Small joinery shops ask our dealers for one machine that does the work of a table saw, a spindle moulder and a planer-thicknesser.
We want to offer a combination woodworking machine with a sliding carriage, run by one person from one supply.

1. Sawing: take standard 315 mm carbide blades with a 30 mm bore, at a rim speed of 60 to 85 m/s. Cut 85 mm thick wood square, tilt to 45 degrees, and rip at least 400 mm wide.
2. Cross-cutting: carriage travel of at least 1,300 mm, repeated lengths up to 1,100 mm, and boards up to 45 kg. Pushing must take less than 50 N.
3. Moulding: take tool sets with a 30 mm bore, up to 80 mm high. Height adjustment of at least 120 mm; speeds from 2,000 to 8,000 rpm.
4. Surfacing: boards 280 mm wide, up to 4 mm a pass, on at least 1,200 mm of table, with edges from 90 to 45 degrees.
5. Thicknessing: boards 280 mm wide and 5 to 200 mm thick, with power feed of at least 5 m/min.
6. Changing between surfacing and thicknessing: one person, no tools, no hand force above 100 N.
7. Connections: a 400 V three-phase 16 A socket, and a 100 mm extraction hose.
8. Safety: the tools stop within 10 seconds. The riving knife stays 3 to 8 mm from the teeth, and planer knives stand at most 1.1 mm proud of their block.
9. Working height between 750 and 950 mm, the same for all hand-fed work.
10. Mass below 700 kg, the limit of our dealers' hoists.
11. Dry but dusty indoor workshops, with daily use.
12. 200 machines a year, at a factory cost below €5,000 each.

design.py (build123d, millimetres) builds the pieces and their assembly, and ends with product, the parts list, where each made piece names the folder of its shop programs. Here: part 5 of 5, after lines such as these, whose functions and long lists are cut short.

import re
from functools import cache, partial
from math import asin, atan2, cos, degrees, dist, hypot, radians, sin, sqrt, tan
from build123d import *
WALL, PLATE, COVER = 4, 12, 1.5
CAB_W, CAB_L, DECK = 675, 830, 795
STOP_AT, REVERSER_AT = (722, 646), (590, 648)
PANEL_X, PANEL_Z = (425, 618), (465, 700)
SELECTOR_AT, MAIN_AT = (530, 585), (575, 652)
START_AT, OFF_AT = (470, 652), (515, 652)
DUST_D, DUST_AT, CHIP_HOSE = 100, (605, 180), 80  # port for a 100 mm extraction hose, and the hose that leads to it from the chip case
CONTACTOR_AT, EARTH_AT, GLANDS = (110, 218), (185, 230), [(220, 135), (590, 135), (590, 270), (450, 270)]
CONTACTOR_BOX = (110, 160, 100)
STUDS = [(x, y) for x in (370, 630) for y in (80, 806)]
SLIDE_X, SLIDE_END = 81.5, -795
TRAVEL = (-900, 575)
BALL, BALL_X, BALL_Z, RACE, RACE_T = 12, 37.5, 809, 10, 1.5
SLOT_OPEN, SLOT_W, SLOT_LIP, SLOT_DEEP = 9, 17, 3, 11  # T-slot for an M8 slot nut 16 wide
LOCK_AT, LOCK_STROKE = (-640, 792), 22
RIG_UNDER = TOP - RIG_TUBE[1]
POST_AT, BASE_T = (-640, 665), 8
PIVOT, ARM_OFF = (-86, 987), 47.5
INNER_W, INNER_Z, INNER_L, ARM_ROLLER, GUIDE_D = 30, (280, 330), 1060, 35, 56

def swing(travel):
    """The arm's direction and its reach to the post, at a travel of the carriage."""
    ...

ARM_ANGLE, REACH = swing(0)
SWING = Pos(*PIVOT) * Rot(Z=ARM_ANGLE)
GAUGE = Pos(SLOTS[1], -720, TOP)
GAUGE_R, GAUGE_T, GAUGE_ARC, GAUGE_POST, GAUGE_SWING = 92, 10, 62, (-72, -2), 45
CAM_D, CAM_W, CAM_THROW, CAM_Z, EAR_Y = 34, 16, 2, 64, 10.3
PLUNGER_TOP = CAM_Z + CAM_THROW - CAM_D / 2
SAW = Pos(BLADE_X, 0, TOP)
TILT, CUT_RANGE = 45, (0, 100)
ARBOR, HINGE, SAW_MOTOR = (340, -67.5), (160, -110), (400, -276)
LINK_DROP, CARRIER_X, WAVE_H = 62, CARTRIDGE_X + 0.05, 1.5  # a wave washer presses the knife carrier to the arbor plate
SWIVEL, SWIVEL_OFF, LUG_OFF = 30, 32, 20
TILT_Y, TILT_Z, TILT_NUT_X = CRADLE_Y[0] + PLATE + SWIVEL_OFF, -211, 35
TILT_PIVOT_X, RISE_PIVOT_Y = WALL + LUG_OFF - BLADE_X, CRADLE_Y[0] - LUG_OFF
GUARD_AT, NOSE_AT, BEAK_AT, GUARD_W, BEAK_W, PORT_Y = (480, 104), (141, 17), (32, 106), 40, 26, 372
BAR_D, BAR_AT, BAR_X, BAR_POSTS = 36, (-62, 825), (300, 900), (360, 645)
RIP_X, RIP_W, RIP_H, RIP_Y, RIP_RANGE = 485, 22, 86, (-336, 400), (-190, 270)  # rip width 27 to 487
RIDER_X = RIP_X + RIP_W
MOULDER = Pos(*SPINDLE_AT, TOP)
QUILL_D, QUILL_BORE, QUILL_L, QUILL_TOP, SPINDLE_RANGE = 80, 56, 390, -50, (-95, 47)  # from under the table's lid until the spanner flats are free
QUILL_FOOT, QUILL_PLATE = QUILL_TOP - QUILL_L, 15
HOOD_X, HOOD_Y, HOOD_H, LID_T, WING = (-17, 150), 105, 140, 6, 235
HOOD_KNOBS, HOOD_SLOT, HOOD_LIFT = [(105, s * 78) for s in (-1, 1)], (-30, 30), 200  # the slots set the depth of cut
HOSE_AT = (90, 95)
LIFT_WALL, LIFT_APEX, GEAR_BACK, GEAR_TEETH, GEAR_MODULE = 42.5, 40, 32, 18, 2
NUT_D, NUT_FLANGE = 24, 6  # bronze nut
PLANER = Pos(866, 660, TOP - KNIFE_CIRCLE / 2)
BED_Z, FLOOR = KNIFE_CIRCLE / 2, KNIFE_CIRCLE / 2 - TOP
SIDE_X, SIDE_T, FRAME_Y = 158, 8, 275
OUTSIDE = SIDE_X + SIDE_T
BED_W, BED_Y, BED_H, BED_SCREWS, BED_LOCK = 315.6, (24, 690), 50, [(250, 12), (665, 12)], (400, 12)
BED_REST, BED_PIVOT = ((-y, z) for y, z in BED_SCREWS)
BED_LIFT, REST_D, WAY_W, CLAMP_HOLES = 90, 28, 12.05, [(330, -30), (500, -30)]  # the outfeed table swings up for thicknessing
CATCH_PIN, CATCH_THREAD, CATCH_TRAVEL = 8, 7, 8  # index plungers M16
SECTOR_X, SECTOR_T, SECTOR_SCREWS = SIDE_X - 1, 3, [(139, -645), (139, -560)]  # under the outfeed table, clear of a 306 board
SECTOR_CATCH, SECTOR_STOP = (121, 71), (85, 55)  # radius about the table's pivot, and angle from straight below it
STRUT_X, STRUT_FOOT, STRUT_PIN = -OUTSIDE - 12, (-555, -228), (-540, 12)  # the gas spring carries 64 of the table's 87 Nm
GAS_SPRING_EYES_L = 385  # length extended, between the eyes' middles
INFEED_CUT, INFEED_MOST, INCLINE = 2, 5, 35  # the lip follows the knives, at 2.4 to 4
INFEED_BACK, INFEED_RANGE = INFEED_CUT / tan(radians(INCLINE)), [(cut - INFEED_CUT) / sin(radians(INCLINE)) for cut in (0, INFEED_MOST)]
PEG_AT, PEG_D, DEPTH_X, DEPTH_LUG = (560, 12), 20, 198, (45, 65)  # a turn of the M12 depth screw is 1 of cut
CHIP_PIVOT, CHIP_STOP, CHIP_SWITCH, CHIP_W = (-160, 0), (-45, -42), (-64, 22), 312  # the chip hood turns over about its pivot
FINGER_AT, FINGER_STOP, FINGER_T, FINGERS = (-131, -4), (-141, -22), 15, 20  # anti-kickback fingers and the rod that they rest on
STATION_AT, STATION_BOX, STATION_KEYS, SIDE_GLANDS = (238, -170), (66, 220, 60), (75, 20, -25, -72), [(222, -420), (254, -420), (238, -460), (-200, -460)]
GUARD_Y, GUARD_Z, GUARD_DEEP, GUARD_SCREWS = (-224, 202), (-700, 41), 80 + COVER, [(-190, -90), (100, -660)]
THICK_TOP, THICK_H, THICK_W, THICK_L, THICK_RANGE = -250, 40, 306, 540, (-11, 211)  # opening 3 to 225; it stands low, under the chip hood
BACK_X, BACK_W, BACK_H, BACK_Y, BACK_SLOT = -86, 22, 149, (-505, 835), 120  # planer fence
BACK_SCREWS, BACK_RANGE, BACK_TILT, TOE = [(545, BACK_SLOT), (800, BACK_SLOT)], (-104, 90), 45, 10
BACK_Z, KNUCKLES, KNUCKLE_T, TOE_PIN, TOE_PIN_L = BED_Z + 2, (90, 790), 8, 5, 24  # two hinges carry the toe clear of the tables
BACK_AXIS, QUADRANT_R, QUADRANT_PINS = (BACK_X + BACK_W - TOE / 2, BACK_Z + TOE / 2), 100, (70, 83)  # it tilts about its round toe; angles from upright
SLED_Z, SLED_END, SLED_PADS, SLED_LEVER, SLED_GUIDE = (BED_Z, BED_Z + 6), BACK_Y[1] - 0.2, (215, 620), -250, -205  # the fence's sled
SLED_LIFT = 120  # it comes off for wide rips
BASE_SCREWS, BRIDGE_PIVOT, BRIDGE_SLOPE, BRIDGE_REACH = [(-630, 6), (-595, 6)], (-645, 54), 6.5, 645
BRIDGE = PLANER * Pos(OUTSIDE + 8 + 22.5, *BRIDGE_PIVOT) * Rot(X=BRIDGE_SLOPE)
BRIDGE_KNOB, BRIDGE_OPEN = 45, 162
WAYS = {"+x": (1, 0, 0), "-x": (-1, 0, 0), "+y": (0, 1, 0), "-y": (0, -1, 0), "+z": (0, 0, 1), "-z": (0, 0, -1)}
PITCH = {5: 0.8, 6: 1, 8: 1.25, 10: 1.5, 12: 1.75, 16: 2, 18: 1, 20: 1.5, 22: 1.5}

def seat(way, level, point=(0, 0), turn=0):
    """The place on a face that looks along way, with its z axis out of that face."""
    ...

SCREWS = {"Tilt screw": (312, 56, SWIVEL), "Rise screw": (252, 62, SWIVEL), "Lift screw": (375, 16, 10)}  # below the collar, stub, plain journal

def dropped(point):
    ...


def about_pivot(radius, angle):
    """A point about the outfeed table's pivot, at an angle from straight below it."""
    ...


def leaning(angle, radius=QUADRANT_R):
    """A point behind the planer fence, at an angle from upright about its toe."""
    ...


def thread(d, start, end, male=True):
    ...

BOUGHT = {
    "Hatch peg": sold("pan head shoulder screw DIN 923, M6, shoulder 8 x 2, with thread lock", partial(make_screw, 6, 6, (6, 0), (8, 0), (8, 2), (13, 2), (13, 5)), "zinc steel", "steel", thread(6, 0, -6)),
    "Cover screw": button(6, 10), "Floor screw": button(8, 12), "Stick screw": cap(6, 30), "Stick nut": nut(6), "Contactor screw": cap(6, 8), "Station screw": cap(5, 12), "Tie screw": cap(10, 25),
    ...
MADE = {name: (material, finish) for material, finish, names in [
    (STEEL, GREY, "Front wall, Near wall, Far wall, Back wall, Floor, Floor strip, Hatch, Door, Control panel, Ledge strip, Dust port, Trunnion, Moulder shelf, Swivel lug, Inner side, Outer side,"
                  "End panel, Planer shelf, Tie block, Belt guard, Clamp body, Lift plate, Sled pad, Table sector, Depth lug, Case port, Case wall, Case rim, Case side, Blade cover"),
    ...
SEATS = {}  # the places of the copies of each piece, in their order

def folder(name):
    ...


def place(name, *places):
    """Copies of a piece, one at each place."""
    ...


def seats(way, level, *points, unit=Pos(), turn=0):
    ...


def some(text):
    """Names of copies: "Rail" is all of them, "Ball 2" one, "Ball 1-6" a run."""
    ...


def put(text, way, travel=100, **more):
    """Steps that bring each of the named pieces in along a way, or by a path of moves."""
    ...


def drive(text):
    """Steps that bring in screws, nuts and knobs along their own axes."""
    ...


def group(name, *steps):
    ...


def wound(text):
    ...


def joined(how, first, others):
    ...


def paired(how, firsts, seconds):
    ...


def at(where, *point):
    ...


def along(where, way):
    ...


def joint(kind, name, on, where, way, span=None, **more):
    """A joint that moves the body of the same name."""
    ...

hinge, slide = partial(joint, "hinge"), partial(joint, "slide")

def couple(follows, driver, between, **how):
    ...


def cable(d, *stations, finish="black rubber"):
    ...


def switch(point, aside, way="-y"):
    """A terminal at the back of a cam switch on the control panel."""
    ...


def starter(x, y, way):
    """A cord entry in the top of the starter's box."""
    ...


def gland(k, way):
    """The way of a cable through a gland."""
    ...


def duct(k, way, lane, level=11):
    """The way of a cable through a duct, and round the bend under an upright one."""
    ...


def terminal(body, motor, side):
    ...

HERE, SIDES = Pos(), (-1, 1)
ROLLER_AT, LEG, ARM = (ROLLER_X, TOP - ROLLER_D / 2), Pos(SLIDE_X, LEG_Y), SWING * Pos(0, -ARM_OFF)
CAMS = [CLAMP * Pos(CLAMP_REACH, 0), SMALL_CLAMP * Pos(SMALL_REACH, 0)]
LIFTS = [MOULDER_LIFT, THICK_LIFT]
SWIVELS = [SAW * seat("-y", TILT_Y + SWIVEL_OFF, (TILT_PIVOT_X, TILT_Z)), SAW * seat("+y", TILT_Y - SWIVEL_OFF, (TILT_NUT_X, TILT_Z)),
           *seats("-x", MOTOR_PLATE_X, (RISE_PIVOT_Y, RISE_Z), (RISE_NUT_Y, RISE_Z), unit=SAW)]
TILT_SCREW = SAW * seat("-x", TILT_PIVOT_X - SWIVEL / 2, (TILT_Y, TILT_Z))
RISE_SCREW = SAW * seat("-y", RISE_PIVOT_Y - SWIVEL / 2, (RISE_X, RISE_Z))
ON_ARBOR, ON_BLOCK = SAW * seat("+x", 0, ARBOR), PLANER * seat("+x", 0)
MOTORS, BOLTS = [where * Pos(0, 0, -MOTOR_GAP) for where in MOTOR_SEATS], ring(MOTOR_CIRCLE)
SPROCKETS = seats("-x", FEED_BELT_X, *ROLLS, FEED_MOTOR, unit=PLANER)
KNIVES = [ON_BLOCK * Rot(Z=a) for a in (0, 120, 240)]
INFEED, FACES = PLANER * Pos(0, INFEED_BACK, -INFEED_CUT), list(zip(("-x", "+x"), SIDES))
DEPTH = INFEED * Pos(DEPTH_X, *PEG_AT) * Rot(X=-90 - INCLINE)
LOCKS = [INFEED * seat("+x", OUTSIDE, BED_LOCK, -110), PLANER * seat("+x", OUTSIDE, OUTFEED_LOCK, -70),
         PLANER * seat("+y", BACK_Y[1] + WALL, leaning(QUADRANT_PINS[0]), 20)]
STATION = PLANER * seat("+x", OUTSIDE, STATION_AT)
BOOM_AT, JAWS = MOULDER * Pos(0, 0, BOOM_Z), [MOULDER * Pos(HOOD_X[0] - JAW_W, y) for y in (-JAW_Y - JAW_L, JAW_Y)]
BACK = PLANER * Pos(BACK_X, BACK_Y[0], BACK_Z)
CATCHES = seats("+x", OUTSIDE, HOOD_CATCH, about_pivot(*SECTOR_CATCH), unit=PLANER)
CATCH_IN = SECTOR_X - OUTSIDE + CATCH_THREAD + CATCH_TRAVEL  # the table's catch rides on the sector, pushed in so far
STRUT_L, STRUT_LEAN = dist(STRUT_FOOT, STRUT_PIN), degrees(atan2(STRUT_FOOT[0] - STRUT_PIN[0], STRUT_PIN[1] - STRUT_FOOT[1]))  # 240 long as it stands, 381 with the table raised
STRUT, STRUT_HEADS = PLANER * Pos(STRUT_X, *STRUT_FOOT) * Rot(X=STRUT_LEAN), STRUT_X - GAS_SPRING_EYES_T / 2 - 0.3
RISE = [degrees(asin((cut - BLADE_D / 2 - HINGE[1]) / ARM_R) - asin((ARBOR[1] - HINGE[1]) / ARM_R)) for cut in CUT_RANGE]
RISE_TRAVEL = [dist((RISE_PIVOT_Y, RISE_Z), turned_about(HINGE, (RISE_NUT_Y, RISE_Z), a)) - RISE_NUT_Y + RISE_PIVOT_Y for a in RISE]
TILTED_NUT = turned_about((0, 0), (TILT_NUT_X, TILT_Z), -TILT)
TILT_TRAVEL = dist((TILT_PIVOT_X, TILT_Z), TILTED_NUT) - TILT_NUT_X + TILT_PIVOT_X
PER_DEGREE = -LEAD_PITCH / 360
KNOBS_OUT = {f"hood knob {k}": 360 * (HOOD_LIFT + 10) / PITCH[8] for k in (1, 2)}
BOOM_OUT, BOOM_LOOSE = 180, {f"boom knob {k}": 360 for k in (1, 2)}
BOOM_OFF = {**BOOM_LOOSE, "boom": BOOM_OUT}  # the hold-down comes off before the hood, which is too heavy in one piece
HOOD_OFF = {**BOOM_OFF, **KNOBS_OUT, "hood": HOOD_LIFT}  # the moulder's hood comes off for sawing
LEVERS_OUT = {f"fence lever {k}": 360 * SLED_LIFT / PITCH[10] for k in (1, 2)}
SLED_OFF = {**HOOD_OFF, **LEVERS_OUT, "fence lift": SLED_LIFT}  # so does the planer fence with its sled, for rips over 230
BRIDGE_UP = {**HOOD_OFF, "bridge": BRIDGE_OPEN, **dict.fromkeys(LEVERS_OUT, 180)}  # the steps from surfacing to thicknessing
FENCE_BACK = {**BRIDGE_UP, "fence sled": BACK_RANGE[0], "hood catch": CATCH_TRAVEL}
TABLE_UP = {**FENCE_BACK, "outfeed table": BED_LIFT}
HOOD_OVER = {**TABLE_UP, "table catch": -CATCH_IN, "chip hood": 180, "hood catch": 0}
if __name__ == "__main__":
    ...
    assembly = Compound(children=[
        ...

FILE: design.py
        *place("Table rest", *[PLANER * seat(way, s * BED_W / 2, BED_REST) * Pos(-1, 0) for way, s in FACES]),  # Table rest
        *place("Table screw", *[PLANER * seat(way, s * (BED_W / 2 + SIDE_T - 0.06), BED_REST) for way, s in FACES]),  # Table screw
        *place("Guide screw", *[unit * seat(way, s * BED_W / 2, point) for unit, point in ((INFEED, BED_SCREWS[0]), (INFEED, BED_SCREWS[1]), (PLANER, BED_PIVOT)) for way, s in FACES]),  # Guide screw
        *place("Infeed lever", LOCKS[0] * Pos(0, 0, 2)),  # Infeed lever
        *place("Outfeed lever", LOCKS[1] * Pos(0, 0, 2)),  # Outfeed lever
        *place("Lever washer", *LOCKS),  # Lever washer
        *place("Table sector", PLANER),  # Table sector
        *place("Sector screw", *seats("-z", BED_Z - BED_H - SECTOR_T, *SECTOR_SCREWS, unit=PLANER)),  # Sector screw
        *place("Table stop screw", PLANER * seat("+x", OUTSIDE, about_pivot(*SECTOR_STOP))),  # Table stop screw
        *place("Hood catch", CATCHES[0]),  # Hood catch
        *place("Hood catch pin", CATCHES[0]),  # Hood catch pin
        *place("Table catch", CATCHES[1]),  # Table catch
        *place("Table catch pin", CATCHES[1] * Pos(0, 0, CATCH_IN)),  # Table catch pin
        *place("Gas spring rod", STRUT * Pos(0, 0, GAS_SPRING_EYES_L) * Rot(Y=90)),  # Gas spring rod
        *place("Gas spring tube", STRUT * Pos(0, 0, STRUT_L) * Rot(Y=90)),  # Gas spring tube
        *place("Strut spacer", PLANER * seat("-x", -BED_W / 2, STRUT_PIN)),  # Strut spacer
        *place("Strut nut", PLANER * seat("-x", -OUTSIDE, STRUT_FOOT), SEATS["Strut spacer"][0] * Pos(0, 0, 8)),  # Strut nut
        *place("Strut foot screw", PLANER * seat("-x", STRUT_HEADS, STRUT_FOOT)),  # Strut foot screw
        *place("Strut screw", PLANER * seat("-x", STRUT_HEADS, STRUT_PIN)),  # Strut screw
        *place("Depth peg", DEPTH * seat("+x", 0)),  # Depth peg
        *place("Depth lug", DEPTH),  # Depth lug
        *place("Depth knob", DEPTH * Pos(0, 0, DEPTH_LUG[1])),  # Depth knob
        *place("Depth nut", DEPTH * seat("-z", DEPTH_LUG[0] - 0.2)),  # Depth nut
        *place("Planer fence", BACK),  # Planer fence
        *place("Back cap", BACK * Pos(0, -3), BACK * Pos(0, BACK_Y[1] - BACK_Y[0])),  # Back cap
        *place("Fence bracket", PLANER),  # Fence bracket
        *place("Fence screw", *seats("-x", BACK_X - WALL, *BACK_SCREWS, unit=PLANER)),  # Fence screw
        *place("Fence lever", *seats("+z", SLED_Z[1], *[(SLED_LEVER, y) for y in SLED_PADS], unit=PLANER, turn=90), LOCKS[2] * Pos(0, 0, 2)),  # Fence lever
        *place("Fence guide", PLANER * seat("+y", SLED_END, leaning(QUADRANT_PINS[1]))),  # Fence guide
        *place("Sled pin", PLANER * Pos(SLED_GUIDE, SLED_PADS[1], SLED_Z[1])),  # Sled pin
        *place("Sled pad", *[PLANER * Pos(0, y) for y in SLED_PADS]),  # Sled pad
        *place("Fence sled", PLANER),  # Fence sled
        *place("Sled lug", PLANER),  # Sled lug
        *place("Sled knuckle", *[PLANER * Pos(BACK_AXIS[0], y, BACK_AXIS[1]) for y in KNUCKLES]),  # Sled knuckle
        *place("Toe pin", *[PLANER * seat("+y", y, BACK_AXIS) for y in KNUCKLES]),  # Toe pin
        *place("Rear guard", PLANER),  # Rear guard
        *place("Planer fence nut", *seats("-x", BACK_X + SLOT_LIP, *BACK_SCREWS, unit=PLANER)),  # Planer fence nut
        *place("Bridge base", PLANER),  # Bridge base
        *place("Base screw", *seats("+x", OUTSIDE + 8, *BASE_SCREWS, unit=PLANER)),  # Base screw
        *place("Bridge arm", BRIDGE),  # Bridge arm
        *place("Bridge plug", BRIDGE * seat("-y", -22)),  # Bridge plug
        *place("Bridge pivot knob", BRIDGE * seat("+x", 22.5)),  # Bridge pivot knob
        *place("Bridge knob", BRIDGE * Pos(0, BRIDGE_KNOB, 29.95)),  # Bridge knob
        *place("Bridge", BRIDGE * Pos(0, BRIDGE_REACH, -15)),  # Bridge
        *place("Bridge screw", BRIDGE * Pos(0, BRIDGE_REACH, 15)),  # Bridge screw
        *place("Bridge nut", BRIDGE * Pos(0, BRIDGE_REACH, -15 - SLOT_LIP)),  # Bridge nut
    ])

    BODIES = {
        "frame": "Front wall",
        "carriage": "Carriage, Carriage race, Carriage end, End screw 5-8, Buffer, Push handle, Handle nut, Shoe, Shoe knob, Shoe screw, Shoe nut, Outer tube, Inner tube, Side tube,"
                    "Fence tube, Middle tube, Outrigger plug, Outrigger knob, Outrigger nut, Base plate, Roller bracket, Roller axle, Roller screw, Fence flag, Flag screw, Support post, Post nut, Pivot nut,"
                    "Cross fence, Cross fence knob, Cross fence nut, Stop body, Stop lever, Stop nut, Stop ring, Flap screw, Tenon fence, Tenon screw, Tenon nut, Gauge knob, Gauge lever,"
                    "Gauge nut, Post foot, Post foot screw, Clamp post, Post screw 1, Knob nut 1, Clamp nut, Clamp body, Clamp knob, Clamp plug, Clamp ear 1-2, Cam screw 1, Cam nut 1, Plunger spring 1",
        "front cage": "Ball carrier 1, Ball 2-6", "rear cage": "Ball carrier 2, Ball 8-12", "front ball": "Ball 1", "rear ball": "Ball 7",
        "lock": "Lock pin", "roller": "Roller", "flip stop": "Stop flap",
        "swing arm": "Swing arm, Arm boss, Roller sleeve, Arm roller, Guide ring, Axle screw, Axle nut, Arm cap", "inner arm": "Inner arm, Inner plug",
        "gauge": "Gauge plate, Gauge face, Gauge fence, Gauge cap, Gauge screw, Gauge fence nut, Gauge post, Post screw 2, Knob nut 2, Small clamp body, Small clamp knob, Small clamp plug,"
                 "Clamp ear 3-4, Cam screw 2, Cam nut 2, Plunger spring 2",
        "cam": "Cam 1, Cam handle", "plunger": "Plunger 1, Clamp pad 1", "gauge cam": "Cam 2, Small cam handle", "gauge plunger": "Plunger 2, Clamp pad 2",
        "tilt": "Cradle plate, Trunnion pin, Cradle beam, Hinge pin, Hinge washer, Hinge screw, Link lug, Swivel lug 2, Link screw 1, Pivot washer 5, Hinge collar, Hinge collar screw,"
                "Case lug, Case wall, Case rim, Case side, Case port 1, Case screw, Blade cover, Blade cover screw",
        "tilt swivel": "Swivel bearing 1, Swivel screw 1, Pivot washer 1", "tilt wheel": "Tilt screw, Lock nut 1, Large handwheel, Wheel screw 1", "tilt nut": "Swivel nut 1, Swivel screw 2, Pivot washer 2",
        "rise": "Hinge boss, Arbor plate, Motor plate, Cartridge, Wave washer, Cartridge screw, Arbor bearing outer, Motor 1, Motor washer 1-4, Saw motor bolt, Saw belt",
        "rise swivel": "Swivel bearing 2, Swivel screw 3, Pivot washer 3", "rise wheel": "Rise screw, Lock nut 2, Travel nut 1-2, Handwheel 1, Wheel screw 2", "rise nut": "Swivel nut 2, Swivel screw 4, Pivot washer 4",
        "blade": "Arbor, Drive pin, Arbor bearing inner, Bearing spacer, Saw blade, Blade flange, Blade screw, Key 1, Small pulley 1, Pulley screw 1", "saw motor": "Motor shaft 1, Motor pulley 1, Pulley screw 3",
        "knife": "Knife carrier, Link screw 2, Pivot washer 6, Knife block, Knife clamp, Knife screw, Riving knife", "knife link": "Knife link",
        "guard": "Right guard, Left guard, Nose screw, Beak screw, Shell nut, Guard window, Window screw, Guard bolt, Guard nut",
        "rip fence": "Rider, Rider lever, Rider knob, Rip fence, Rip lever, Rip nut",
        "hood": "Hood, Hood lid, Hood port, Hose port, Hood fence, Jaw cap, Hood fence knob, Hood fence nut, Boom holder, Holder screw",
        "boom": "Boom, Boom plug, Cross block, Boom knob 3-4,"
                "Hold-down rod, Rod knob, Pressure plate, Plate screw, Pressure beam, Beam screw",
        "hood knob 1": "Hood knob 1", "hood knob 2": "Hood knob 2", "boom knob 1": "Boom knob 1", "boom knob 2": "Boom knob 2",
        "quill": "Quill, Spindle bearing outer, Quill plate, Lift nut 1, Tension lug, Tension knob, Quill screw, Motor 2, Motor washer 5-8, Motor washer 13-16, Moulder motor bolt, Moulder belt",
        "spindle": "Spindle, Spindle bearing inner, Spindle ring, Moulding cutter, Cap pin, Spindle cap, Spindle screw, Key 3, Spindle pulley, Pulley screw 5", "moulder motor": "Motor shaft 2, Step pulley, Pulley screw 6",
        "quill screw": "Lift screw 1, Lock nut 3, Travel nut 3-4, Mitre gear 1, Gear screw 1", "quill wheel": "Wheel shaft, Mitre gear 2, Gear screw 2, Handwheel 2, Wheel screw 3",
        "thicknesser": "Column, Column plate, Lift nut 2, Column plate screw, Thicknessing table, Column screw",
        "table screw": "Lift screw 2, Lock nut 4, Travel nut 5-6, Mitre gear 3, Gear screw 3", "table wheel": "Long shaft, Mitre gear 4, Gear screw 4, Handwheel 3, Wheel screw 4",
        "cutterblock": "Cutterblock, Planer knife, Knife spring, Gib, Gib screw, Knife grub, Block bearing inner, Key 2, Small pulley 2, Pulley screw 2", "planer motor": "Motor shaft 3, Motor pulley 2, Pulley screw 4",
        "outfeed roller": "Outfeed roller, Roller collar 1, Roller collar 3, Collar screw 1, Collar screw 3, Feed sprocket 1, Pulley screw 7", "infeed roller": "Infeed roller, Roller collar 2, Roller collar 4, Collar screw 2, Collar screw 4, Feed sprocket 2, Pulley screw 8",
        "feed motor": "Feed shaft, Feed sprocket 3, Pulley screw 9", "chip hood": "Chip hood, Chip baffle, Chip hood side, Chip port",
        "infeed table": "Planer table 2, Guide screw 1-4, Infeed lever, Lever washer 1, Depth peg", "depth knob": "Depth knob, Depth nut",
        "outfeed table": "Planer table 1, Guide screw 5-6, Outfeed lever, Lever washer 2, Table rest, Table screw, Table sector, Sector screw, Strut spacer, Strut nut 2, Strut screw",
        "hood catch": "Hood catch pin", "table catch": "Table catch pin",
        "fence lever 1": "Fence lever 1", "fence lever 2": "Fence lever 2", "fence lift": "Sled pin",
        "fence sled": "Fence sled, Sled lug, Sled knuckle, Toe pin, Rear guard, Fence guide, Fence lever 3, Lever washer 3", "planer fence": "Planer fence, Back cap, Fence bracket, Fence screw, Planer fence nut",
        "bridge": "Bridge arm, Bridge plug, Bridge, Bridge screw, Bridge nut", "bridge knob": "Bridge knob",
        **{f"finger {k}": f"Finger {k}" for k in range(1, FINGERS + 1)},
    }
    ALONG_ARM, BACK_ALONG_ARM = (tuple(along(ARM, way)) for way in ("+x", "-x"))
    UP_ARM = tuple(along(BRIDGE, "+z"))
    PLANNED = {"Support post": [thread(16, INNER_Z[0] - 22, INNER_Z[1] + 25), thread(16, RIG_UNDER - 30, RIG_UNDER)], "Base plate": [thread(16, (*POST_AT, -BASE_T), (*POST_AT, 0), False)],
               "Swivel nut": [thread(16, (-SWIVEL / 2, 0, SWIVEL_OFF), (SWIVEL / 2, 0, SWIVEL_OFF), False)],
               "Lift nut": [thread(16, -QUILL_PLATE - NUT_FLANGE, 0, False)],
               **{name: [thread(16, -length, -plain)] for name, (length, _, plain) in SCREWS.items()}}

    def clamp_steps(k, body, plug_, grip):
        return group(f"clamp {k}", put(body, "+z"), drive(f"Knob nut {k}"), put(f"Clamp ear {2 * k - 1}-{2 * k}", "+z"), put(f"Plunger spring {k}", ("-y", "+y")[k - 1], 60), put(f"Plunger {k}", "+z"),
                     drive(f"Clamp pad {k}"), put(f"Cam {k}", "+z"), drive(f"Cam screw {k}, Cam nut {k}, {grip}, {plug_}"))

    def lift_steps(k, *more):
        return group(f"lift {k}", put(f"Lift angle {k}, Lift screw {k}", "+z", 410), put(f"Lock nut {k + 2}, Travel nut {2 * k + 2}", "-z", 380), put(f"Mitre gear {2 * k - 1}", "+z"), drive(f"Gear screw {2 * k - 1}"), *more)

    def shaft_steps(k, shaft):
        return put(f"Mitre gear {2 * k}", [[0, -3, 12], [0, 0, 60]]) + put(shaft, "+y", 230) + drive(f"Gear screw {2 * k}")

    ORDER = [
        # cabinet
        put("Front wall", "+z"), put("Near wall", "-y"), put("Far wall", "+y"), put("Swivel lug 1", "+x"), put("Trunnion", "+x", 700), put("Moulder shelf", "+x", 400), put("Back wall", "+x"), put("Floor strip", "-z", 120),
        put("Ledge strip", "+z"), put("Dust port", "+y"), put("Case port 2", "-y"), put("Fascia, Name plate 1", "-x"), put("Name plate 2, Scale cover", "-y"), drive("Stick screw, Stick nut, Hatch peg, Safety switch 1, Cable duct 1-3, Duct screw 1-6"),
        drive("Emergency stop 1, Switch grip 1"), put("Contact block 1, Cam switch 1", "+x", 130),
        put("Swivel bearing 1", "+x"), put("Pivot washer 1, Swivel screw 1", [[0, 45, 0], [60, 0, 0], [0, 0, -300]]), put("Contactor, Earth lug", "-x"), put("Contactor screw", [[-140, 0, 0], [0, 0, 700]]), drive("Earth screw, Cable gland 1-4"),
        # saw unit
        group("saw arm", put("Hinge boss", "+x"), put("Arbor plate", "-x"), put("Motor plate", "+x"),
              group("cartridge", put("Cartridge", "+x"), put("Arbor bearing inner 2 & Arbor bearing outer 2, Bearing spacer, Arbor bearing inner 1 & Arbor bearing outer 1, Wave washer, Knife carrier", "-x")),
              put("@cartridge", "+z", 150), drive("Cartridge screw"), put("Arbor, Drive pin", "-x", 130), put("Key 1", "+z", 30), put("Small pulley 1", "+x"), drive("Pulley screw 1")),

        group("cradle", put("Cradle beam", "+x"), put("Cradle plate 1", "-y"), put("Cradle plate 2", "+y"), put("Hinge pin", "-x", 170), put("Link lug, Case lug 1", "+y"), put("Case lug 2", "-y"), put("Swivel lug 2", "-y"), put("Hinge collar", "-x", 170), drive("Hinge collar screw"),
              put("@saw arm", "-x", 200, turn={"at": at(SAW, 0, *HINGE), "axis": WAYS["+x"], "angle": 40}), put("Hinge washer", "-x"), drive("Hinge screw"),
              put("Knife link", "-z", 60), put("Pivot washer 5-6, Link screw", [[40, 0, 0], [0, 0, -200]]), put("Motor washer 1-4, Motor 1 & Motor shaft 1", "+x"), drive("Saw motor bolt"), put("Motor pulley 1", "-x", 150), drive("Pulley screw 3"), wound("Saw belt"),
              put("Swivel nut 1, Swivel bearing 2, Swivel nut 2", "-z"), drive("Pivot washer 2-4, Swivel screw 2-4")),
        put("@cradle", [[0, 0, -140], [0, 24, 0], [500, 0, 0]]), put("Trunnion pin 1-2", [[0, 50, 0], [0, 0, -400]]), put("Trunnion pin 3-4", [[0, -50, 0], [0, 0, -400]]),
        put("Lock nut 2", [[0, 20, 0], [0, 0, -100]]), put("Lock nut 1, Travel nut 1-2", "-z", 30), put("Tilt screw", "-x", 350), put("Rise screw", "-y", 270), drive("Large handwheel, Handwheel 1, Wheel screw 1-2"),
        group("case", put("Case wall, Case port 1", "+x"), put("Case rim, Case side", "-x")), put("@case", [[-60, 0, 0], [0, 0, 400]]), put("Case screw", "-x", 60),
        put("Saw blade, Blade flange", [[-10, 0, 0], [0, 0, 250]]), drive("Blade screw"), put("Knife block, Riving knife, Knife clamp", "+z", 250), drive("Knife screw"),
        put("Blade cover", [[-20, 0, 0], [0, 0, 200]]), drive("Blade cover screw"),
        # carriage
        group("carriage", put("Carriage", "+z"), put("Carriage race 1", "-x"), put("Carriage race 2", "+x"), drive("Buffer"),
              *[put(name, "-y", 2000) for name in ("Clamp nut 2", "Clamp nut 1", "Tenon nut", "Shoe nut 2", "Shoe nut 1", "Gauge nut 1", "Gauge nut 2", "Outrigger nut 2", "Outrigger nut 1", "Handle nut")]),
        group("slide", put("Rail", "+z"), put("Rail race 1", "+x", 30), put("Rail race 2", "-x", 30),
              *[group(f"cage {k}", put(f"Ball carrier {k}", "+z"), put(f"Ball {6 * k - 5}-{6 * k}", "+x")) + put(f"@cage {k}", "+y", 1250) for k in (1, 2)],
              put("@carriage", "+y", 1700), drive("Rail stop"), put("Rail end 1, Carriage end 1", "-y"), put("Rail end 2", "-z"), put("Carriage end 2", "+y"), drive("End screw"), put("Lock bush & Lock pin", "-x")),
        put("Rail pad", "+z"), put("@slide", "+z", 150), *[drive(f"Rail screw {k}") for k in range(1, 5)],
        group("leg", put("Leg plate", "+z"), put("Upper leg, Leg sleeve", "-z"), group("foot", put("Lower leg, Foot plate", "-z"), group("pad", put("Leg foot, Foot nut", "+z")), put("@pad", "-z")), put("@foot", "-z", 200), drive("Pinch screw")),
        put("@leg", "-y"), drive("Leg screw, Push handle"), put("Shoe", "+z"), drive("Shoe knob, Shoe screw"),
        # moulder
        put("Sleeve 1", "-z", 230), drive("Sleeve screw 1-4"), lift_steps(1, shaft_steps(1, "Wheel shaft")), put("@lift 1", [[0, -45, 0], [0, 0, -150]]), drive("Lift angle screw, Handwheel 2, Wheel screw 3"),
        group("spindle", put("Spindle, Cap pin", "+z"), put("Spindle bearing inner 1 & Spindle bearing outer 1", "-z", 500)),
        group("quill", put("Quill, @spindle", "+z", 500), put("Spindle bearing inner 2 & Spindle bearing outer 2", "-z")),
        put("@quill", "+z", 500), drive("Quill lever"), put("Key 3", "-y", 30),
        group("moulder drive", put("Quill plate, Tension lug", "+z"), put("Lift nut 1", "-z"), put("Motor washer 5-8, Motor 2 & Motor shaft 2", "+z"), drive("Motor washer 13-16, Moulder motor bolt, Tension knob"), put("Step pulley", "-z"), drive("Pulley screw 6")),
        put("@moulder drive", "-z", 200), drive("Quill screw"), put("Travel nut 3", "-z", 60), put("Spindle pulley", "-z"), put("Pulley screw 5", [[70, 0, 0], [0, 0, -250]]), wound("Moulder belt"),
        # controls and table
        put("Plug", "+z"),
        group("controls", put("Control panel", "-y"), drive("Start button 1, Stop button 1, Switch grip 2-3, Contact block 2-3, Cam switch 2-3")), put("@controls", "-y"),
        group("table", put("Saw table", "+z"), put("Table stud, Stud nut 1-4", "-z")), put("@table", "+z", 250), drive("Stud nut 5"), put("Stud nut 7", [[0, 0, -200], [100, 0, 0]]),
        *[put(f"Stud nut {k}", [[0, 0, -35], [300 - STUDS[k - 5][0], 0, 0], [0, 0, -270], [0, 60, 0]]) for k in (6, 8)], drive("Cover screw 1-4"),
        put("Table ring, Spindle ring 1, Spindle ring 2, Moulding cutter, Spindle ring 3, Spindle cap", "+z", 120), drive("Spindle screw"),
        put("Bar spacer, Rip bar", "-y"), drive("Bar screw, Bar stop 1"),

        group("rip fence", put("Rip fence", "+z"), put("Rip nut 2, Rip nut 1", "-y", 420), put("Rider", "+x"), drive("Rip lever, Rider lever, Rider knob")),
        put("@rip fence", "+x", 450), drive("Bar stop 2"),
        # planer
        lift_steps(2), group("column plate", put("Column plate, Lift nut 2", "-z")),
        group("block", put("Cutterblock", "+z"), drive("Knife spring"), *[put(f"Planer knife {k + 1}", tuple(along(knife, "+x"))) for k, knife in enumerate(KNIVES)], put("Gib", "+x", 380), drive("Gib screw, Knife grub")),
        group("chip hood", put("Chip hood, Chip baffle", "+z"), put("Chip hood side 1", "-x"), put("Chip hood side 2", "+x"), put("Chip port", "-y")),
        group("planer", put("Planer shelf", "+z"), put("Inner side", "-x"), put("Lift plate, Outer side, Depth lug", "+x"), put("End panel 1", "-y"), put("End panel 2", "+y"), put("Tie block, Sled pad, Thickness rule", "-x"),
              put("Sleeve 2", "-z", 230), drive("Sleeve screw 5-8"), put("Motor washer 9-12, Motor 3 & Motor shaft 3", "-x", 400), put("Feed motor & Feed shaft", [[-85, 0, 0], [0, 0, -350]]), drive("Planer motor bolt, Feed motor screw"),
              put("@lift 2", "-z", 500), drive("Lift plate screw"), shaft_steps(2, "Long shaft"), drive("Handwheel 3, Wheel screw 4"), put("Column", "+z", 800), put("@column plate", "-z", 170), drive("Column plate screw, Column lever"),
              put("Travel nut 5", "-z", 60), put("Thicknessing table", "+z", 350), drive("Column screw"), put("@chip hood", "+z", 250), drive("Chip hood screw"), put("Outfeed roller, Infeed roller", "-x", 450),
              *[group(f"bush {k}", put(f"Roller bush {k}, Feed spring {k}", "+z")) + put(f"@bush {k}", "+x" if k < 3 else "-x") for k in (1, 2, 3, 4)],
              put("Roller collar 1-2", "+x"), put("Roller collar 3-4", "-x"), drive("Collar screw"), put("@block, Finger stop", "+z"),
              group("fingers", put("Finger rod", "+z"), *[put(name.replace("-", " "), "+x", 330) for name in some("Finger")]), put("@fingers", "+z"), drive("Finger rod screw"),
              put("Block bearing inner 1 & Block bearing outer 1, Bearing housing 1", "+x"), put("Block bearing inner 2 & Block bearing outer 2, Bearing housing 2", "-x"), drive("Housing pin, Housing screw, Safety switch 2"),
              put("Key 2", "+z", 30), put("Small pulley 2, Motor pulley 2, Feed sprocket, Chain tensioner", "+x"), drive("Pulley screw 2, Pulley screw 4, Pulley screw 7-9, Tensioner screw"), wound("Planer belt"), wound("Feed chain"),
              put("Planer table", "+z"), drive("Table rest, Table screw, Guide screw, Lever washer 1-2, Infeed lever, Outfeed lever"), put("Depth peg, Depth nut", "+x"), drive("Depth knob"),
              put("Table sector", "-z"), drive("Sector screw, Table stop screw"), put("Hood catch & Hood catch pin, Table catch & Table catch pin", "+x", 40),
              put("Strut spacer, Strut nut, Gas spring rod & Gas spring tube", "-x", 40), drive("Strut foot screw, Strut screw"),
              drive("Cable gland 5-8, Planer station, Station screw, Cable gland 9, Emergency stop 2, Start button 2, Stop button 2, Switch grip 4"), put("Guard spacer, Belt guard", "+x"), drive("Guard screw")),
        put("@planer", "+x", 300), put("Tie screw", "-x", 70), put("Hatch", "-y", 700), put("Door", "+y"), drive("Cover screw 5-12"), put("Table lid", [[0, 0, 7], [0, 40, 0]]),
        group("fence sled", put("Fence sled, Sled lug, Sled knuckle, Rear guard", "+z"), put("Toe pin 1", "+y", 30), put("Toe pin 2", "+y", 30)), put("@fence sled", "+z"), drive("Sled pin, Fence lever 1-2"),
        group("planer fence", put("Planer fence", "+z"), put("Planer fence nut 1, Planer fence nut 2", "+y", 350), put("Back cap 1", "-y"), put("Back cap 2", "+y"), put("Fence bracket", "-x"), drive("Fence screw")),
        put("@planer fence", [[0, TOE_PIN_L - KNUCKLE_T + 1, 0], [0, 0, 100]]), drive("Fence guide, Lever washer 3, Fence lever 3"), put("Bridge base", "+x"), drive("Base screw"),
        group("bridge", put("Bridge", "+z"), put("Bridge nut", "+x", 170), put("Bridge arm", UP_ARM), drive("Bridge screw, Bridge knob, Bridge plug")), put("@bridge", "+z", 150), drive("Bridge pivot knob"),
        # swing arm and outrigger
        group("swing arm", put("Swing arm, Arm boss", "+z"),
              *[group(f"axle {k}", put(f"Roller sleeve {k}", "+z"), drive(f"Arm roller {2 * k - 1}"), drive(f"Arm roller {2 * k}"), drive(f"Guide ring {k - 1}-{k}") if k % 2 == 0 else [])
                + put(f"@axle {k}", ALONG_ARM, 220) for k in (1, 2, 3, 4)],
              drive("Axle screw, Axle nut"), put("Arm cap 1", ALONG_ARM), put("Arm cap 2", BACK_ALONG_ARM),
              put("Inner arm", ALONG_ARM, 1050), drive("Inner plug"), put("Arm pin", "+z", 250), put("Arm spacer", "-z")),
        group("bracket", put("Bracket plate 1, Bracket back, Bracket strut, Bracket plate 2", "+z")), put("@bracket", "-x"), drive("Bracket pin, Bracket screw, Bracket nut"),
        put("@swing arm", tuple(along(ARM, "-y"))), drive("Pin screw"),
        group("outrigger", put("Middle tube", "+z"), put("Side tube", "-y"), put("Fence tube", "+y"), put("Outer tube", "-x"), put("Inner tube", "+x"), put("Base plate", "-z"), put("Roller bracket", "+z"),
              drive("Outrigger plug"), put("Fence flag", "+z"), drive("Flag screw"), put("Roller & Roller axle", "+z"), drive("Roller screw"),
              group("post", put("Support post, Post nut", "+z"), put("Pivot nut 1", "-z")), put("@post", "-z")),
        put("@outrigger", "+z", 150), drive("Outrigger knob, Pivot nut 2"), put("Tenon fence", "+z"), drive("Tenon screw"),
        group("cross fence", put("Cross fence", "+z"), put("Cross fence nut 2, Cross fence nut 1, Stop nut", "-x", 850), put("Stop body", "+z"), drive("Stop lever"), put("Stop ring, Stop flap", "+x"), drive("Flap screw")),
        put("@cross fence", "+z"), drive("Cross fence knob"),
        # gauge, clamps, fences and guards
        clamp_steps(1, "Clamp body", "Clamp plug", "Cam handle"), group("clamp post", put("Post foot, Clamp post", "+z"), drive("Post screw 1")),
        put("@clamp post", "+z"), drive("Post foot screw"), put("@clamp 1", "+z", 150), drive("Clamp knob"),
        clamp_steps(2, "Small clamp body", "Small clamp plug", "Small cam handle"),
        group("gauge", put("Gauge plate, Gauge face, Gauge post", "+z"), drive("Post screw 2"), group("gauge fence", put("Gauge fence", "+z"), put("Gauge fence nut 1, Gauge fence nut 2", "+x", 150), put("Gauge cap", "-x")),
              put("@gauge fence", "+y"), drive("Gauge screw")),
        put("@gauge", "+z"), drive("Gauge lever, Gauge knob"), put("@clamp 2", "+z", 150), drive("Small clamp knob"),
        group("hood", put("Hood, Hood lid", "+z"), put("Hood port", "+x"), put("Hose port", "-y"), put("Boom holder", "+z"), drive("Holder screw"),
              *[group(f"hood fence {k}", put(f"Hood fence {k}", "+z"), put(f"Hood fence nut {k}, Jaw cap {k}", way, 350)) + put(f"@hood fence {k}", "-x") for k, way in ((1, "-y"), (2, "+y"))],
              drive("Hood fence knob")),
        put("@hood", "+z", 200), drive("Hood knob"),
        group("hold-down", put("Boom", "+z"), put("Cross block 2, Cross block 1", "-x", 120), drive("Boom knob 3-4, Boom plug"), put("Hold-down rod", "+z", 150), drive("Rod knob"),
              put("Pressure plate", "+x", 30), drive("Plate screw"), put("Pressure beam", "-z"), drive("Beam screw")),
        put("@hold-down", "-x", 180), drive("Boom knob 1-2"),
        group("guard", put("Right guard", "+x"), put("Left guard", "-x"), drive("Nose screw, Beak screw, Shell nut"), put("Guard window 1", "-x"), put("Guard window 2", "+x"), drive("Window screw")),
        put("@guard", "+z", 150), drive("Guard bolt, Guard nut"), put("Push stick", [[0, 0, 2.5], [0, -40, 0]]),
        group("floor", put("Floor", "+z"), drive("Cable duct 4-6, Duct screw 7-12")), put("@floor", "-z", 150), drive("Floor screw"),
    ]

    product = {
        "name": "Combination woodworking machine",
        "yearly": 200,
        "pieces": {**{name: {"folder": folder(name), "material": material, "finish": finish, **({"threads": PLANNED[name]} if name in PLANNED else {})} for name, (material, finish) in MADE.items()},
                   **{name: entry for name, (entry, _) in BOUGHT.items()}},
        "bodies": {name: some(text) for name, text in BODIES.items()},
        "joins": [
            *paired("weld", "Floor strip", "Front wall, Back wall"),
            *joined("weld", "Front wall, Back wall", "Near wall, Far wall, Trunnion"), *joined("weld", "Front wall", "Ledge strip, Swivel lug 1"),  # all welds are MAG, and painted pieces are coated after it
            *joined("weld", "Moulder shelf", "Back wall, Far wall, Trunnion 2"), *joined("weld", "Far wall", "Dust port, Case port 2"), *joined("weld", "Near wall", "Trunnion 1"),
            *joined("glue", "Front wall", "Fascia, Name plate 1"), *joined("glue", "Near wall", "Name plate 2, Scale cover"),
            *paired("rests", "Push stick, Table lid", "Stick screw"), *joined("rests", "Table ring", "Saw table"),
            *joined("glue", "Rail", "Rail race"), *joined("glue", "Carriage", "Carriage race"),
            *joined("weld", "Upper leg", "Leg plate, Leg sleeve"), *joined("weld", "Lower leg", "Foot plate"),
            *joined("weld", "Side tube, Fence tube", "Outer tube, Inner tube, Middle tube"), *joined("weld", "Base plate", "Outer tube, Roller bracket"),
            *paired("press", "Outrigger plug", "Outer tube, Inner tube, Outer tube, Inner tube"), *joined("press", "Inner arm", "Inner plug"), *joined("press", "Swing arm", "Arm cap"),
            *[[f"Roller sleeve-{k // 2 + 1}", name, "press"] for k, name in enumerate(some("Arm roller"))],
            *joined("press", "Roller sleeve 2", "Guide ring 1-2"), *joined("press", "Roller sleeve 4", "Guide ring 3-4"),
            *paired("press", "Clamp plug, Small clamp plug, Boom plug, Bridge plug", "Clamp body, Small clamp body, Boom, Bridge arm"),
            *joined("weld", "Bracket plate", "Bracket back, Bracket strut"), *joined("press", "Bracket back", "Bracket pin"), *joined("weld", "Swing arm", "Arm boss"), *joined("weld", "Gauge plate", "Gauge face"),
            *joined("weld", "Clamp body", "Clamp ear 1-2, Knob nut 1"), *joined("weld", "Small clamp body", "Clamp ear 3-4, Knob nut 2"),
            *paired("glue", "Gauge cap, Jaw cap, Back cap", "Gauge fence, Hood fence, Planer fence, Planer fence"),
            *joined("weld", "Cradle beam", "Cradle plate, Hinge pin"), *joined("weld", "Cradle plate 1", "Link lug, Swivel lug 2"), *joined("weld", "Hinge boss", "Arbor plate, Motor plate"),
            *joined("press", "Cradle plate 1", "Trunnion pin 1-2"), *joined("press", "Cradle plate 2", "Trunnion pin 3-4"),
            *joined("press", "Arbor", "Arbor bearing inner, Drive pin"), *joined("press", "Cartridge", "Arbor bearing outer"),
            *joined("press", "Spindle", "Spindle bearing inner, Cap pin"), *joined("press", "Quill", "Spindle bearing outer"),
            *joined("press", "Cutterblock", "Block bearing inner"), *paired("press", "Bearing housing", "Block bearing outer"),
            *joined("press", "Bearing housing 1", "Housing pin 1-2"), *joined("press", "Bearing housing 2", "Housing pin 3-4"),
            *joined("weld", "Hood", "Hood lid, Hood port, Hose port"),
            *paired("weld", "Cradle plate", "Case lug"), *joined("weld", "Case rim", "Case wall, Case side"), *joined("weld", "Case wall", "Case port 1"),
            *paired("press", "Arbor, Cutterblock, Spindle", "Key"), *paired("press", "Quill plate, Column plate", "Lift nut"), *joined("weld", "Quill plate", "Tension lug"),
            *joined("weld", "Inner side, Outer side", "End panel, Planer shelf, Lift plate"), *joined("weld", "Inner side", "Tie block, Sled pad"), *joined("weld", "Outer side", "Depth lug"),
            *joined("glue", "Outer side", "Thickness rule"), *joined("glue", "Planer table 2", "Depth peg"), *joined("glue", "Planer table 1", "Strut screw"),  # the screw by its thread lock
            *joined("weld", "Chip hood", "Chip hood side, Chip port"), *joined("weld", "Chip baffle", "Chip hood, Chip hood side"),
            *joined("weld", "Fence sled", "Sled lug, Sled knuckle, Rear guard"), *paired("press", "Sled knuckle", "Toe pin"),
        ],
        "joints": [
            slide("carriage", "frame", Pos(SLIDE_X, 0, BALL_Z), "+y", TRAVEL),
            *[slide(name, "frame", Pos(SLIDE_X + s * BALL_X, 0, BALL_Z), "+y", [v / 2 for v in TRAVEL]) for name, s in zip(("front cage", "rear cage"), SIDES)],
            hinge("front ball", "front cage", SEATS["Ball"][0], "+z"), hinge("rear ball", "rear cage", SEATS["Ball"][6], "-z"),
            slide("lock", "frame", SEATS["Lock pin"][0], "-z", (0, LOCK_STROKE)),
            hinge("roller", "carriage", SEATS["Roller"][0], "+z"),
            hinge("flip stop", "carriage", SEATS["Stop flap"][0], "+x", (0, 273), holds_by="hand"),
            hinge("swing arm", "frame", SWING * Pos(0, 0, INNER_Z[1]), "+z", [swing(v)[0] - ARM_ANGLE for v in TRAVEL[::-1]]),
            slide("inner arm", "swing arm", ARM * Pos(REACH, 0, INNER_Z[1]), "+x", [swing(v)[1] - REACH for v in (PIVOT[1] - POST_AT[1], TRAVEL[0])]),
            hinge("gauge", "carriage", GAUGE, "+z", (-GAUGE_SWING, GAUGE_SWING), holds_by=some("Gauge lever, Gauge plate")),
            hinge("cam", "carriage", CAMS[0] * Pos(0, 0, CAM_Z), "+y", (0, 195), holds_by=some("Cam 1, Plunger 1")), slide("plunger", "carriage", CAMS[0], "+z", (-2 * CAM_THROW, 0)),
            hinge("gauge cam", "gauge", CAMS[1] * Pos(0, 0, CAM_Z), "+y", (0, 202), holds_by=some("Cam 2, Plunger 2")), slide("gauge plunger", "gauge", CAMS[1], "+z", (-2 * CAM_THROW, 0)),
            hinge("tilt", "frame", SAW, "+y", (0, TILT)),
            hinge("tilt swivel", "frame", SWIVELS[0], "+z", (-1, degrees(atan2(TILTED_NUT[1] - TILT_Z, TILTED_NUT[0] - TILT_PIVOT_X)))),
            hinge("tilt wheel", "tilt swivel", TILT_SCREW, "-z", (0, TILT_TRAVEL / PER_DEGREE), after=HOOD_OFF),
            slide("tilt nut", "tilt swivel", TILT_SCREW, "-z", (TILT_TRAVEL, 0)),
            hinge("rise", "tilt", SAW * Pos(0, *HINGE), "+x", RISE),
            hinge("rise swivel", "tilt", SWIVELS[2], "-z", (-1.6, 0.7)),
            hinge("rise wheel", "rise swivel", RISE_SCREW, "-z", [v / PER_DEGREE for v in RISE_TRAVEL[::-1]]),
            slide("rise nut", "rise swivel", RISE_SCREW, "-z", RISE_TRAVEL),
            hinge("blade", "rise", ON_ARBOR, "+z"), hinge("saw motor", "rise", MOTORS[0], "-z"),
            hinge("knife", "rise", ON_ARBOR, "+z", [-a for a in RISE[::-1]]), hinge("knife link", "tilt", SAW * Pos(0, *dropped(HINGE)), "+x", RISE),
            hinge("guard", "knife", SAW * Pos(0, *GUARD_AT), "+x", (-18, 2), holds_by=some("Guard nut, Right guard")),
            slide("rip fence", "frame", Pos(RIDER_X, *BAR_AT), "+x", RIP_RANGE, holds_by=some("Rider lever, Rip bar"), after=SLED_OFF),
            *[joint("screw", name, "frame", where, "+z", (0, turns), pitch=PITCH[8], comes_out=True) for (name, turns), where in zip(KNOBS_OUT.items(), SEATS["Hood knob"])],
            slide("hood", "frame", MOULDER, "+z", (0, HOOD_LIFT), lifts_off=True, holds_by="hand", after={**BOOM_OFF, **KNOBS_OUT}),  # with its knobs out, it only stands on the table
            *[joint("screw", name, "hood", where, "+z", (0, turns), pitch=PITCH[8]) for (name, turns), where in zip(BOOM_LOOSE.items(), SEATS["Boom knob"])],
            slide("boom", "hood", BOOM_AT, "-x", (0, BOOM_OUT), lifts_off=True, comes_out=True, holds_by="hand", after=BOOM_LOOSE),  # the hold-down slides out of its holder
            slide("quill", "frame", MOULDER, "+z", SPINDLE_RANGE, holds_by=some("Quill lever, Quill")), hinge("spindle", "quill", MOULDER, "+z"), hinge("moulder motor", "quill", MOTORS[1], "-z"),
            slide("thicknesser", "frame", PLANER, "+z", THICK_RANGE, holds_by=some("Column lever, Column"), after=HOOD_OVER),

            *[hinge(f"{name} {part}", "frame", lift * Pos(0, 0, LIFT_APEX), way, [v / PER_DEGREE for v in span[::-1]], **first)
              for name, lift, span, first in zip(("quill", "table"), LIFTS, (SPINDLE_RANGE, THICK_RANGE), ({}, {"after": HOOD_OVER})) for part, way in (("screw", "+z"), ("wheel", "+y"))],
            hinge("cutterblock", "frame", ON_BLOCK, "-z"), hinge("planer motor", "frame", MOTORS[2], "-z"),
            *[hinge(name, "frame", where, "-z") for name, where in zip(("outfeed roller", "infeed roller", "feed motor"), SPROCKETS)],
            slide("infeed table", "frame", INFEED * Rot(X=-INCLINE), "+y", INFEED_RANGE, holds_by=some("Lever washer 1, Outer side")),
            hinge("depth knob", "frame", DEPTH, "+z", [-360 * v / PITCH[12] for v in INFEED_RANGE[::-1]]),
            *[joint("screw", name, "frame", where, "+z", (0, turns), pitch=PITCH[10], comes_out=True) for (name, turns), where in zip(LEVERS_OUT.items(), SEATS["Fence lever"])],
            slide("fence lift", "frame", SEATS["Sled pin"][0], "+z", (0, SLED_LIFT), lifts_off=True, comes_out=True, holds_by="hand", after={**HOOD_OFF, **LEVERS_OUT}),  # the sled takes its guide pin with it
            slide("fence sled", "fence lift", SEATS["Sled pin"][0], "+x", BACK_RANGE, holds_by=some("Fence lever 1, Fence sled"), after=BRIDGE_UP),
            hinge("planer fence", "fence sled", SEATS["Toe pin"][0], "-z", (0, BACK_TILT), holds_by=some("Lever washer 3, Fence bracket")),
            hinge("outfeed table", "frame", PLANER * Pos(0, *BED_PIVOT), "+x", (0, BED_LIFT), holds_by=some("Table catch pin, Table sector"), after=FENCE_BACK),
            slide("table catch", "frame", CATCHES[1], "+z", (-CATCH_IN, CATCH_TRAVEL - CATCH_IN), after=TABLE_UP), slide("hood catch", "frame", CATCHES[0], "+z", (0, CATCH_TRAVEL)),
            hinge("chip hood", "frame", PLANER * Pos(0, *CHIP_PIVOT), "-x", (0, 180), holds_by=some("Hood catch pin, Chip hood side 2"), after=TABLE_UP),
            *[hinge(f"finger {k + 1}", "frame", where, "+x", (0, 24), holds_by="load") for k, where in enumerate(SEATS["Finger"])],
            hinge("bridge", "frame", BRIDGE, "+x", (-4.6, BRIDGE_OPEN), holds_by=some("Bridge knob, Bridge base"), after={"bridge knob": 1440}),  # it rests on its height screw
            joint("screw", "bridge knob", "bridge", SEATS["Bridge knob"][0], "+z", (0, 1440), pitch=PITCH[8]),
        ],
        "stops": [{"joint": name, "at": round(value, 2), "between": some(pair)} for name, span, pairs in [
            ("carriage", TRAVEL, ("Buffer, Rail stop 1", "Buffer, Rail stop 2")), ("rip fence", RIP_RANGE, ("Rider, Bar stop 1", "Rider, Bar stop 2")),
            ("quill", SPINDLE_RANGE, ("Lift nut 1, Travel nut 3", "Lift nut 1, Travel nut 4")), ("thicknesser", THICK_RANGE, ("Lift nut 2, Travel nut 5", "Lift nut 2, Travel nut 6")),
            ("outfeed table", (0, BED_LIFT), ("Table rest 2, Outer side", "Table sector, Table stop screw")), ("chip hood", (0, 180), ("Chip hood side 2, Chip hood screw 4", "Chip hood, Planer table 2")),
        ] for value, pair in zip(span, pairs)],

        "loops": [{"between": ["inner arm", "carriage"], "at": [*POST_AT, INNER_Z[1]], "axis": WAYS["+z"]},
                  {"between": ["tilt nut", "tilt"], "at": at(SWIVELS[1]), "axis": WAYS["+y"]}, {"between": ["rise nut", "rise"], "at": at(SWIVELS[3]), "axis": WAYS["+x"]},
                  {"between": ["knife link", "knife"], "at": at(SAW, CARRIER_X + PLATE, *dropped(ARBOR)), "axis": WAYS["+x"]}],
        "couples": [
            *[couple(f"{side} {part}", "carriage", f"Ball {6 * k - 5}, {track} race {k}", ratio=ratio, friction=True, planet=True) for k, side in ((1, "front"), (2, "rear"))
              for part, track, ratio in (("ball", "Carriage", degrees(sqrt(2) / BALL)), ("cage", "Rail", 0.5))],
            couple("tilt nut", "tilt wheel", "Swivel nut 1, Tilt screw", ratio=PER_DEGREE), couple("rise nut", "rise wheel", "Swivel nut 2, Rise screw", ratio=PER_DEGREE),
            couple("quill screw", "quill wheel", "Mitre gear 1-2", ratio=1), couple("quill", "quill screw", "Lift nut 1, Lift screw 1", ratio=PER_DEGREE),
            couple("table screw", "table wheel", "Mitre gear 3-4", ratio=1), couple("thicknesser", "table screw", "Lift nut 2, Lift screw 2", ratio=PER_DEGREE),
            couple("infeed table", "depth knob", "Depth peg, Depth knob", ratio=-PITCH[12] / 360),
            couple("blade", "saw motor", "Small pulley 1, Motor pulley 1", belt="Saw belt-1"), couple("spindle", "moulder motor", "Spindle pulley, Step pulley", belt="Moulder belt-1"),
            couple("cutterblock", "planer motor", "Small pulley 2, Motor pulley 2", belt="Planer belt-1"),
            couple("outfeed roller", "feed motor", "Feed sprocket 1, Feed sprocket 3", belt="Feed chain-1"), couple("infeed roller", "feed motor", "Feed sprocket 2-3", belt="Feed chain-1"),
        ],
        "followers": [{"joint": "plunger", "between": some("Plunger 1, Cam 1"), "toward": 1}, {"joint": "gauge plunger", "between": some("Plunger 2, Cam 2"), "toward": 1},
                      {"joint": "guard", "between": some("Right guard, Saw table"), "toward": 1}],
        "springs": [*[{"copy": f"Plunger spring-{k + 1}", "from": [fixed, at(CAMS[k], 0, 0, 3)], "to": [moving, at(CAMS[k], 0, 0, PLUNGER_TOP - 16)]}
                      for k, (fixed, moving) in enumerate((("carriage", "plunger"), ("gauge", "gauge plunger")))],
                    *[{"copy": copy, "from": ["frame", at(STRUT)], "to": ["outfeed table", at(PLANER, STRUT_X, *STRUT_PIN)]} for copy in some("Gas spring rod, Gas spring tube")]],
        "cables": [
            # Supply: plug, main switch, contactor, selector and the motor that it selects; every cord has three phases and earth
            cable(11, ("frame", at(SEATS["Plug"][0]), "-y"), ("frame", (CAB_W + 23, *GLANDS[0]), "-x"), ("frame", (CAB_W - 30, *GLANDS[0]), "-x"), *duct(0, "+z", -21), switch(MAIN_AT, 23)),
            cable(11, switch(MAIN_AT, 0, "+y"), ("frame", (620, 110, 560), "-z"), starter(45, 0, "-z")),
            cable(11, starter(75, 0, "+z"), switch(SELECTOR_AT, 12)),
            cable(11, switch(SELECTOR_AT, 0, "+y"), *duct(0, "-z", 7), *duct(5, "+y", -14), terminal("rise", MOTORS[0], 1)),
            cable(11, switch(SELECTOR_AT, -12, "+y"), *duct(0, "-z", 21), *duct(3, "-x", 14), *duct(4, "+y", 14), *duct(1, "+z", -14), ("frame", (WALL + 30, REVERSER_AT[0] - 10, REVERSER_AT[1] - 23), "+z")),
            cable(11, ("frame", (WALL + 30, REVERSER_AT[0] + 10, REVERSER_AT[1] - 23), "-z"), *duct(1, "-z", 14), terminal("quill", MOTORS[1], -1)),
            cable(11, switch(SELECTOR_AT, -20, "+y"), *duct(0, "-z", -7), *duct(5, "+y", 14), ("frame", (CAB_W - 15, *GLANDS[1]), "+x"), ("frame", (CAB_W + 60, *GLANDS[1]), "+x"), terminal("frame", MOTORS[2], 1)),
            cable(8, ("frame", at(MOTORS[2], 97, 49, -80), "+y"), ("frame", at(PLANER, 60, 215, -740), (0, 0.5, 0.87)), *gland(4, "+x"), ("frame", at(STATION, -16, -STATION_BOX[1] / 2, 45), "+z")),
            cable(8, ("frame", at(STATION, 16, -STATION_BOX[1] / 2, 45), "-z"), *gland(5, "-x"), ("frame", at(SEATS["Feed motor"][0], 140, 34, -35), "-y")),
            cable(6, starter(60, -25, "+z"), ("frame", (OFF_AT[0], 45, OFF_AT[1]), "-y")),
            cable(6, ("frame", (OFF_AT[0] - 8, 45, OFF_AT[1] + 8), "+y"), ("frame", (START_AT[0] + 8, 45, START_AT[1] + 8), "-y")),
            cable(6, ("frame", (START_AT[0], 45, START_AT[1] - 8), "+y"), ("frame", (SELECTOR_AT[0] - 12, 60, SELECTOR_AT[1] + 12), "-y")),
            cable(6, ("frame", (SELECTOR_AT[0] + 12, 60, SELECTOR_AT[1] + 12), "+y"), *duct(0, "-z", 21, 26), *duct(3, "-x", -10), *duct(4, "+y", -10), *duct(1, "+z", 0, 26), ("frame", (WALL + 50, REVERSER_AT[0], REVERSER_AT[1] - 23), "+z")),
            cable(6, ("frame", (WALL + 30, REVERSER_AT[0] + 23, REVERSER_AT[1]), "+y"), ("frame", (WALL + 30, STOP_AT[0] - 16, STOP_AT[1]), "+y")),
            cable(6, ("frame", (WALL + 20, STOP_AT[0], STOP_AT[1] - 21), "-z"), ("frame", (WALL + 30, 760, 480), "-z"), ("frame", at(SEATS["Safety switch"][0], 0, 0, 40), "+y")),
            cable(6, ("frame", at(SEATS["Safety switch"][0], 0, 0, 40), "-y"), *duct(2, "-z", 10), *duct(4, "-y", -20), *duct(3, "+x", -20), ("frame", (CAB_W - WALL - CONTACTOR_BOX[2], CONTACTOR_AT[0], CONTACTOR_AT[1] - 50), "+x")),
            cable(6, starter(45, 35, "+z"), *gland(2, "+x"), ("frame", at(PLANER, -110, 200, -480), "+y"), *gland(6, "+x"), ("frame", at(STATION, 0, -STATION_BOX[1] / 2, 52), "+z")),
            cable(6, starter(75, 35, "+z"), *gland(3, "+x"), *gland(7, "+x"), *[("frame", at(PLANER, OUTSIDE + 45, GUARD_Y[0] + 12, z), "+z") for z in (-420, -60, -20)],
                  ("frame", at(PLANER, OUTSIDE + 44, -110, 24), "+y"), ("frame", at(SEATS["Safety switch"][1], 0, 0, 40), "-x")),
            cable(5, ("frame", at(CATCHES[0], 0, -24, 4), "-z"), *[("frame", at(PLANER, OUTSIDE + 4, y, z), way) for y, z, way in (
                (-320, -70, "+y"), (-250, -140, "-z"), (-250, -680, "-z"), (-215, -715, "+y"), (235, -715, "+y"), (271, -680, "+z"), (271, -380, "+z"))], *[("frame", at(SEATS["Cable gland"][8], 0, 0, z), "+z") for z in (26, -8)]),
            # Earth wires from the lug to the supply cord, the contactor, the control panel and the two motors that move
            *[cable(3, ("frame", (CAB_W - WALL - 1, EARTH_AT[0] - 6, EARTH_AT[1]), "-x"), *stations, finish="#6f9c2e plastic") for stations in (
                [("frame", (CAB_W - 30, *GLANDS[0]), "+x")], [("frame", (CAB_W - 30, CONTACTOR_AT[0] + CONTACTOR_BOX[0] / 2, CONTACTOR_AT[1]), "-y")],
                [*duct(0, "+z", -7, 26), ("frame", (PANEL_X[1] - 30, 0, PANEL_Z[0] + 40), "-y")], [*duct(5, "+y", 0), terminal("rise", MOTORS[0], 1)],
                [*duct(3, "-x", 0), *duct(4, "+y", 0), terminal("quill", MOTORS[1], -1)])],
            # Extraction hoses from the chip case and from the blade guard
            cable(CHIP_HOSE, ("tilt", at(SEATS["Case port"][0], 0, 0, 30), "+x"), ("frame", (375, 555, 430), "-z"), ("frame", (510, 620, 200), (0.7, 0.6, -0.3)),
                  ("frame", at(SEATS["Case port"][1], 0, 0, 30), "+y"), finish="#7a7a7a plastic"),
            cable(32, ("guard", at(SAW, 0, PORT_Y, 166), "+z"), ("hood", (330, 372, 1090), "+x"), ("hood", (530, 370, 1010), (0.5, 0.4, -0.77)),
                  ("hood", at(MOULDER, HOSE_AT[0], -HOOD_Y - 33, HOSE_AT[1]), "+y"), finish="#7a7a7a plastic"),
        ],
        "order": sum(ORDER, []),
        "show": [{"move": {"cam": 180, "gauge cam": 180}, "seconds": 0.7},
                 {"move": {"carriage": -800, "saw motor": 720}, "seconds": 1.6}, {"move": {"carriage": 0, "saw motor": 2160}, "seconds": 2, "steady": True},
                 {"move": {"rise wheel": 3600, "moulder motor": 720, "planer motor": 720, "feed motor": 180}, "seconds": 1.2}, {"move": {"tilt wheel": 12600}, "seconds": 1.5}],
        "carries": [{"on": ["Carriage-1"], "newtons": 500}],
        "tolerances": {"together": [["Inner side", "Bearing housing"], ["Outer side", "Bearing housing"], ["Front wall", "Bracket back"]]},
        "spec": {"volts": 400, "watts": 3000, "rpm": 2870, "grams": 565000},
    }
